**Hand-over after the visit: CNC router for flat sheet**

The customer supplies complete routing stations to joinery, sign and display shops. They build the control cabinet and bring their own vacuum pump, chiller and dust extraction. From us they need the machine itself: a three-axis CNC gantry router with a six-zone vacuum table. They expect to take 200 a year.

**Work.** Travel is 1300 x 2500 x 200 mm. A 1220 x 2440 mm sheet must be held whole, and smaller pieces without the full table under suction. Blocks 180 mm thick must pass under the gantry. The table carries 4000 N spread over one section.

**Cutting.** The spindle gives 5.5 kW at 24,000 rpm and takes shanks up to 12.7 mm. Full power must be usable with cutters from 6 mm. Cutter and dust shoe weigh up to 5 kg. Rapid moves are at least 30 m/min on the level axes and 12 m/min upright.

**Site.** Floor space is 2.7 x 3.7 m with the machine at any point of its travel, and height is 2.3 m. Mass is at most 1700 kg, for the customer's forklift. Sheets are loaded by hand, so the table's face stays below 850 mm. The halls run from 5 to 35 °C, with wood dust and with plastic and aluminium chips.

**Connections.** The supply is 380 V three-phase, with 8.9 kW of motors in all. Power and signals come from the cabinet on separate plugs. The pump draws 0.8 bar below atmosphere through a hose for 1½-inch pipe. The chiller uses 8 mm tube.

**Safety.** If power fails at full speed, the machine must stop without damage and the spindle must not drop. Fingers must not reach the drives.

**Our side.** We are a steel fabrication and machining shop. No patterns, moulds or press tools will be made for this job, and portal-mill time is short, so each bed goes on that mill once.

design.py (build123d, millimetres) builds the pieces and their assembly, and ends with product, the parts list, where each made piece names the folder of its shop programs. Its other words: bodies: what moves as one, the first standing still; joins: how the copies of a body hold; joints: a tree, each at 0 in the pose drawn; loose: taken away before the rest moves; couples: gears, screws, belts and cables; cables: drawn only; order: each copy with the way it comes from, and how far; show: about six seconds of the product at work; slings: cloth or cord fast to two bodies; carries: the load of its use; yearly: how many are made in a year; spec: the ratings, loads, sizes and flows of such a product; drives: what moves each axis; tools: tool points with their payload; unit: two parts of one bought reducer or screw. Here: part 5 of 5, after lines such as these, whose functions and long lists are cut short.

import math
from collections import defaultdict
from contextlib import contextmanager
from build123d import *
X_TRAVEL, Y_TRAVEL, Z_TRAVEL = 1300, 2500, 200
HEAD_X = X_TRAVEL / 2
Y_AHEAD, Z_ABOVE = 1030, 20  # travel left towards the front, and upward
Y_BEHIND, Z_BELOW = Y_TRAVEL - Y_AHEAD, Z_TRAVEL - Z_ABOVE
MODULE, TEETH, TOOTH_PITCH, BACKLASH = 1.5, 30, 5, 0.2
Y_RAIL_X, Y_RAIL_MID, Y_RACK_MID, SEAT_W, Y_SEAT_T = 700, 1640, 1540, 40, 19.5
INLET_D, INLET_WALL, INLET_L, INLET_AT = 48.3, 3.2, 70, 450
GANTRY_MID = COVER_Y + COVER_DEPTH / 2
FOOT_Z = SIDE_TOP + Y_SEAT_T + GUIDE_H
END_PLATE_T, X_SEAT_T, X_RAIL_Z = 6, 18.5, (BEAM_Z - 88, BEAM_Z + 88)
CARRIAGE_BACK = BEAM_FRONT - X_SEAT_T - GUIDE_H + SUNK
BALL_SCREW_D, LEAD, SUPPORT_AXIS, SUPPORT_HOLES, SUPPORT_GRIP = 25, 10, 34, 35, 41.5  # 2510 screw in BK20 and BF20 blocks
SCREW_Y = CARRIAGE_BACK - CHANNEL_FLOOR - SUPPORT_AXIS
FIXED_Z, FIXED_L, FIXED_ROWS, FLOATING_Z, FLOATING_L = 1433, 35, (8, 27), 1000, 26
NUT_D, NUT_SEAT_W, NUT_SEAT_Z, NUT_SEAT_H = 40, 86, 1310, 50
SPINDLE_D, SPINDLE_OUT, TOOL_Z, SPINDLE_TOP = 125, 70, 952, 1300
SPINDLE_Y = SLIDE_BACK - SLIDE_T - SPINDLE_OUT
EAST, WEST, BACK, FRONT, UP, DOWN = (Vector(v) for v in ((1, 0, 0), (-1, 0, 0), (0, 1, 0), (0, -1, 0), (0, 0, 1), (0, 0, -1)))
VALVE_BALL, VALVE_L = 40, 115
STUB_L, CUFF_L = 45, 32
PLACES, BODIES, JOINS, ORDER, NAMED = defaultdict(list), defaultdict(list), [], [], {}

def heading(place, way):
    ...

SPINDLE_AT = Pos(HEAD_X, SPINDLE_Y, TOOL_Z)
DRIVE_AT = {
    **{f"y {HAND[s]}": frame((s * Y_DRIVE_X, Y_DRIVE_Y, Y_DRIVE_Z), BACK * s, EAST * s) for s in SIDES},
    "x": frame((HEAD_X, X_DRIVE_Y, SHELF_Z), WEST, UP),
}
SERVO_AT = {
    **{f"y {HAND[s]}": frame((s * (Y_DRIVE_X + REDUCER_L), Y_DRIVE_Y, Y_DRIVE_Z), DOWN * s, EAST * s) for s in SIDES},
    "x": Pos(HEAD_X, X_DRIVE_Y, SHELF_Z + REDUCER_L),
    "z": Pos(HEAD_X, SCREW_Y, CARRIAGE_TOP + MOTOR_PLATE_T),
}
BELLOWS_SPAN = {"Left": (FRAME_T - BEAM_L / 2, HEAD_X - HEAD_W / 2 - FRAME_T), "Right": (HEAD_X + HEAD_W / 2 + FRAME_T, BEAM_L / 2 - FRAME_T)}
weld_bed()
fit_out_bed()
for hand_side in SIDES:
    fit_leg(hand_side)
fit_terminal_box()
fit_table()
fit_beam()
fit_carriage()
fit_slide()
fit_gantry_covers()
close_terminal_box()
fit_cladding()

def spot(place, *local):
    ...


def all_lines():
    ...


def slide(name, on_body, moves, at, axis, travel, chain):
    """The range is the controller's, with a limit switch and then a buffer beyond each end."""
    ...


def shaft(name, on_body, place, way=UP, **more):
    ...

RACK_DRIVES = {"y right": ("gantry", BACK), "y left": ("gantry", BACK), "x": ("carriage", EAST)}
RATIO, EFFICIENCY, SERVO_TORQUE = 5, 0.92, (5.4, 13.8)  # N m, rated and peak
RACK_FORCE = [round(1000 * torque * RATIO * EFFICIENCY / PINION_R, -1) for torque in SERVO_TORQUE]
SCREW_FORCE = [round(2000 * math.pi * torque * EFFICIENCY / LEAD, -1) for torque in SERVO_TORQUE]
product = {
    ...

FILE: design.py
    "bodies": dict(BODIES),
    "joins": JOINS,  # screws on the moving links and in the pinions go in with thread locker, pipe threads with sealing tape; neither is listed
    "joints": [
        slide("y", "bed", "gantry", [Y_RAIL_X, GANTRY_MID, FOOT_Z - 25], [0, 1, 0], [-Y_AHEAD, Y_BEHIND], "Y"),
        slide("x", "gantry", "carriage", [HEAD_X, CARRIAGE_BACK + 25, X_RAIL_Z[1]], [1, 0, 0], [-X_TRAVEL, 0], "X"),
        slide("z", "carriage", "slide", [HEAD_X, SCREW_Y, NUT_SEAT_Z], [0, 0, 1], [-Z_BELOW, Z_ABOVE], "Z"),
        shaft("spindle", "slide", SPINDLE_AT, DOWN),  # clockwise from above, for right-hand cutters
        shaft("z screw", "carriage", Pos(HEAD_X, SCREW_Y, FIXED_Z)),
        *[shaft(f"{name} pinion", body, DRIVE_AT[name]) for name, (body, _) in RACK_DRIVES.items()],
        *[shaft(f"{name} rotor", body, SERVO_AT[name]) for name, (body, _) in RACK_DRIVES.items()],
        *[shaft(f"valve {k}", "bed", place, BACK, range=[0, 90], holds_by=[f"Valve ball-{k}", f"Zone valve-{k}"]) for k, place in enumerate(PLACES["Valve ball"], 1)],
        # The plugs under the work are pulled out by hand; the others stay and shut their ports.
        *[{"name": f"plug {k}", "type": "slide", "on": "bed", "moves": f"plug {k}", "at": spot(place, 0, 0, 5), "axis": [0, 0, 1], "range": [0, 30], "loose": True}
          for k, place in enumerate(PLACES["Port plug"], 1)],
    ],
    "couples": [
        *[{"follows": f"{name} pinion", "drive": name[0], "ratio": round(heading(DRIVE_AT[name], EAST).dot(way)) * 360 / (TEETH * TOOTH_PITCH),
           "between": NAMED[f"{name} pinion"] + NAMED[f"{name} rack"]} for name, (_, way) in RACK_DRIVES.items()],
        *[{"follows": f"{name} rotor", "drive": f"{name} pinion", "ratio": RATIO, "between": NAMED[f"{name} gears"], "unit": True} for name in RACK_DRIVES],
        {"follows": "z screw", "drive": "z", "ratio": -360 / LEAD, "between": ["Ball screw-1", "Ball nut-1"], "unit": True},
    ],
    "drives": [
        {"joint": "y", "by": NAMED["y right motor"], "rated": 2 * RACK_FORCE[0], "peak": 2 * RACK_FORCE[1], "speed": 500},  # two servos in step, each giving half; the right one is named for both. Their drives are limited to 1000 rpm, to spare the buffers
        {"joint": "x", "by": NAMED["x motor"], "rated": RACK_FORCE[0], "peak": RACK_FORCE[1], "speed": 583},
        {"joint": "z", "by": NAMED["z motor"], "rated": SCREW_FORCE[0], "peak": SCREW_FORCE[1], "speed": 250, "brake": True},
        {"joint": "spindle", "by": ["Spindle body-1", "Spindle shaft-1"], "rated": 2.2, "peak": 3.3, "speed": 24000 * 6},
    ],
    "tools": [{"on": "Collet nut-1", "at": [HEAD_X, SPINDLE_Y, TOOL_Z], "payload_kg": 5}],  # cutter and dust shoe, an estimate
    "slings": [[f"{hand} bellows-1", "gantry", "carriage"] for hand in BELLOWS_SPAN],  # pleated cloth between beam and carriage; it folds, but never comes taut
    # Supplies, all from the cabinet, which stands apart. Power and signals each have their own plug, conduit and side of the terminal box's partition:
    #   380 V three-phase from four 850 W servo drives, 3.5 A rated and 8.5 A peak each, on 16 A poles: Y right, Y left, X and Z servo, each by a screened orange lead, 4 x 1.5 mm2.
    #     Both Y drives must be limited to 1000 rpm, which is 30 m/min: at 35 m/min a Y buffer has nothing in hand if power fails.
    #   380 V, 0 to 400 Hz, from the 7.5 kW inverter, 12 A rated and 18 A peak, on 40 A poles: the spindle, by a screened lead, 4 x 2.5 mm2; its coolant runs in the two blue tubes.
    #   24 V, 0.5 A, from the Z drive's brake relay: the Z brake, by a further pair in the Z servo's lead, which is 4 x 1.5 + 2 x 0.75 mm2.
    #   The terminal strip takes these alone: 16 servo, 4 spindle and 2 brake cores, 5 screens and 2 earth leads, 29 of its 36 ways.
    #   5 V, 0.2 A, from each servo drive: that servo's encoder, by a screened green lead that runs uncut from its own screened insert of the signal plug.
    #   24 V, 0.2 A, from the control supply: the switch board, and from it by grey leads the Y right, Y left, X, Z top and Z foot switches. Each holds its limit input low
    #     while it is clear. A dog, a broken lead or a blown fuse lets it rise, and the controller brakes and disables all drives; it homes on the same switches at a creep,
    #     and also stops if the two Y servos part by 2 mm.
    #   The stop button on the cabinet drops the contactor of drives and inverter, and the Z brake closes. Breakers and each motor's overload guard are in the cabinet, with its drive.
    #   Earth: a core in each motor lead, and 6 mm2 leads from the terminal rail to screws of their own on bed, beam and head.
    "cables": all_lines(),
    "order": ORDER,
    "carries": [{"on": ["Zone top plate-1"], "newtons": 4000}],
    "show": [
        {"move": {"x": -150, "y": 100, "spindle": 720}, "seconds": 0.7},
        {"move": {"z": -170, "spindle": 1440}, "seconds": 0.8},
        {"move": {"x": -1000, "spindle": 2880}, "seconds": 1.6},
        {"move": {"y": 1300, "spindle": 4680}, "seconds": 2.6},
        {"move": {"z": 0, "spindle": 5400}, "seconds": 0.8},
        {"move": {"x": 0, "y": 0, "spindle": 6120}, "seconds": 2.8},
    ],
    "spec": {
        "grams": 1400000,
        "volts": 380,
        "watts": 8900,
        # One zone, from its port to its hose and from the hose to the pump; the 0.8 bar are under the air's pressure, not over it
        "flows": [{"of": "air", "bar": 0.8, "in": spot(PLACES["Port plug"][1], 0, 0, -1), "out": spot(PLACES["Hose stub"][0], 0, 0, 5 - STUB_L), "open": {"plug 2": 30}, "bore": 20},
                  {"of": "air", "bar": 0.8, "in": spot(PLACES["Zone valve"][0], 0, 0, VALVE_L - 5), "out": spot(PLACES["Inlet pipe"][0], 0, 0, INLET_L - 10),
                   "open": {"valve 1": 0}, "shut": {"valve 1": 90}, "bore": 20}],
    },
}
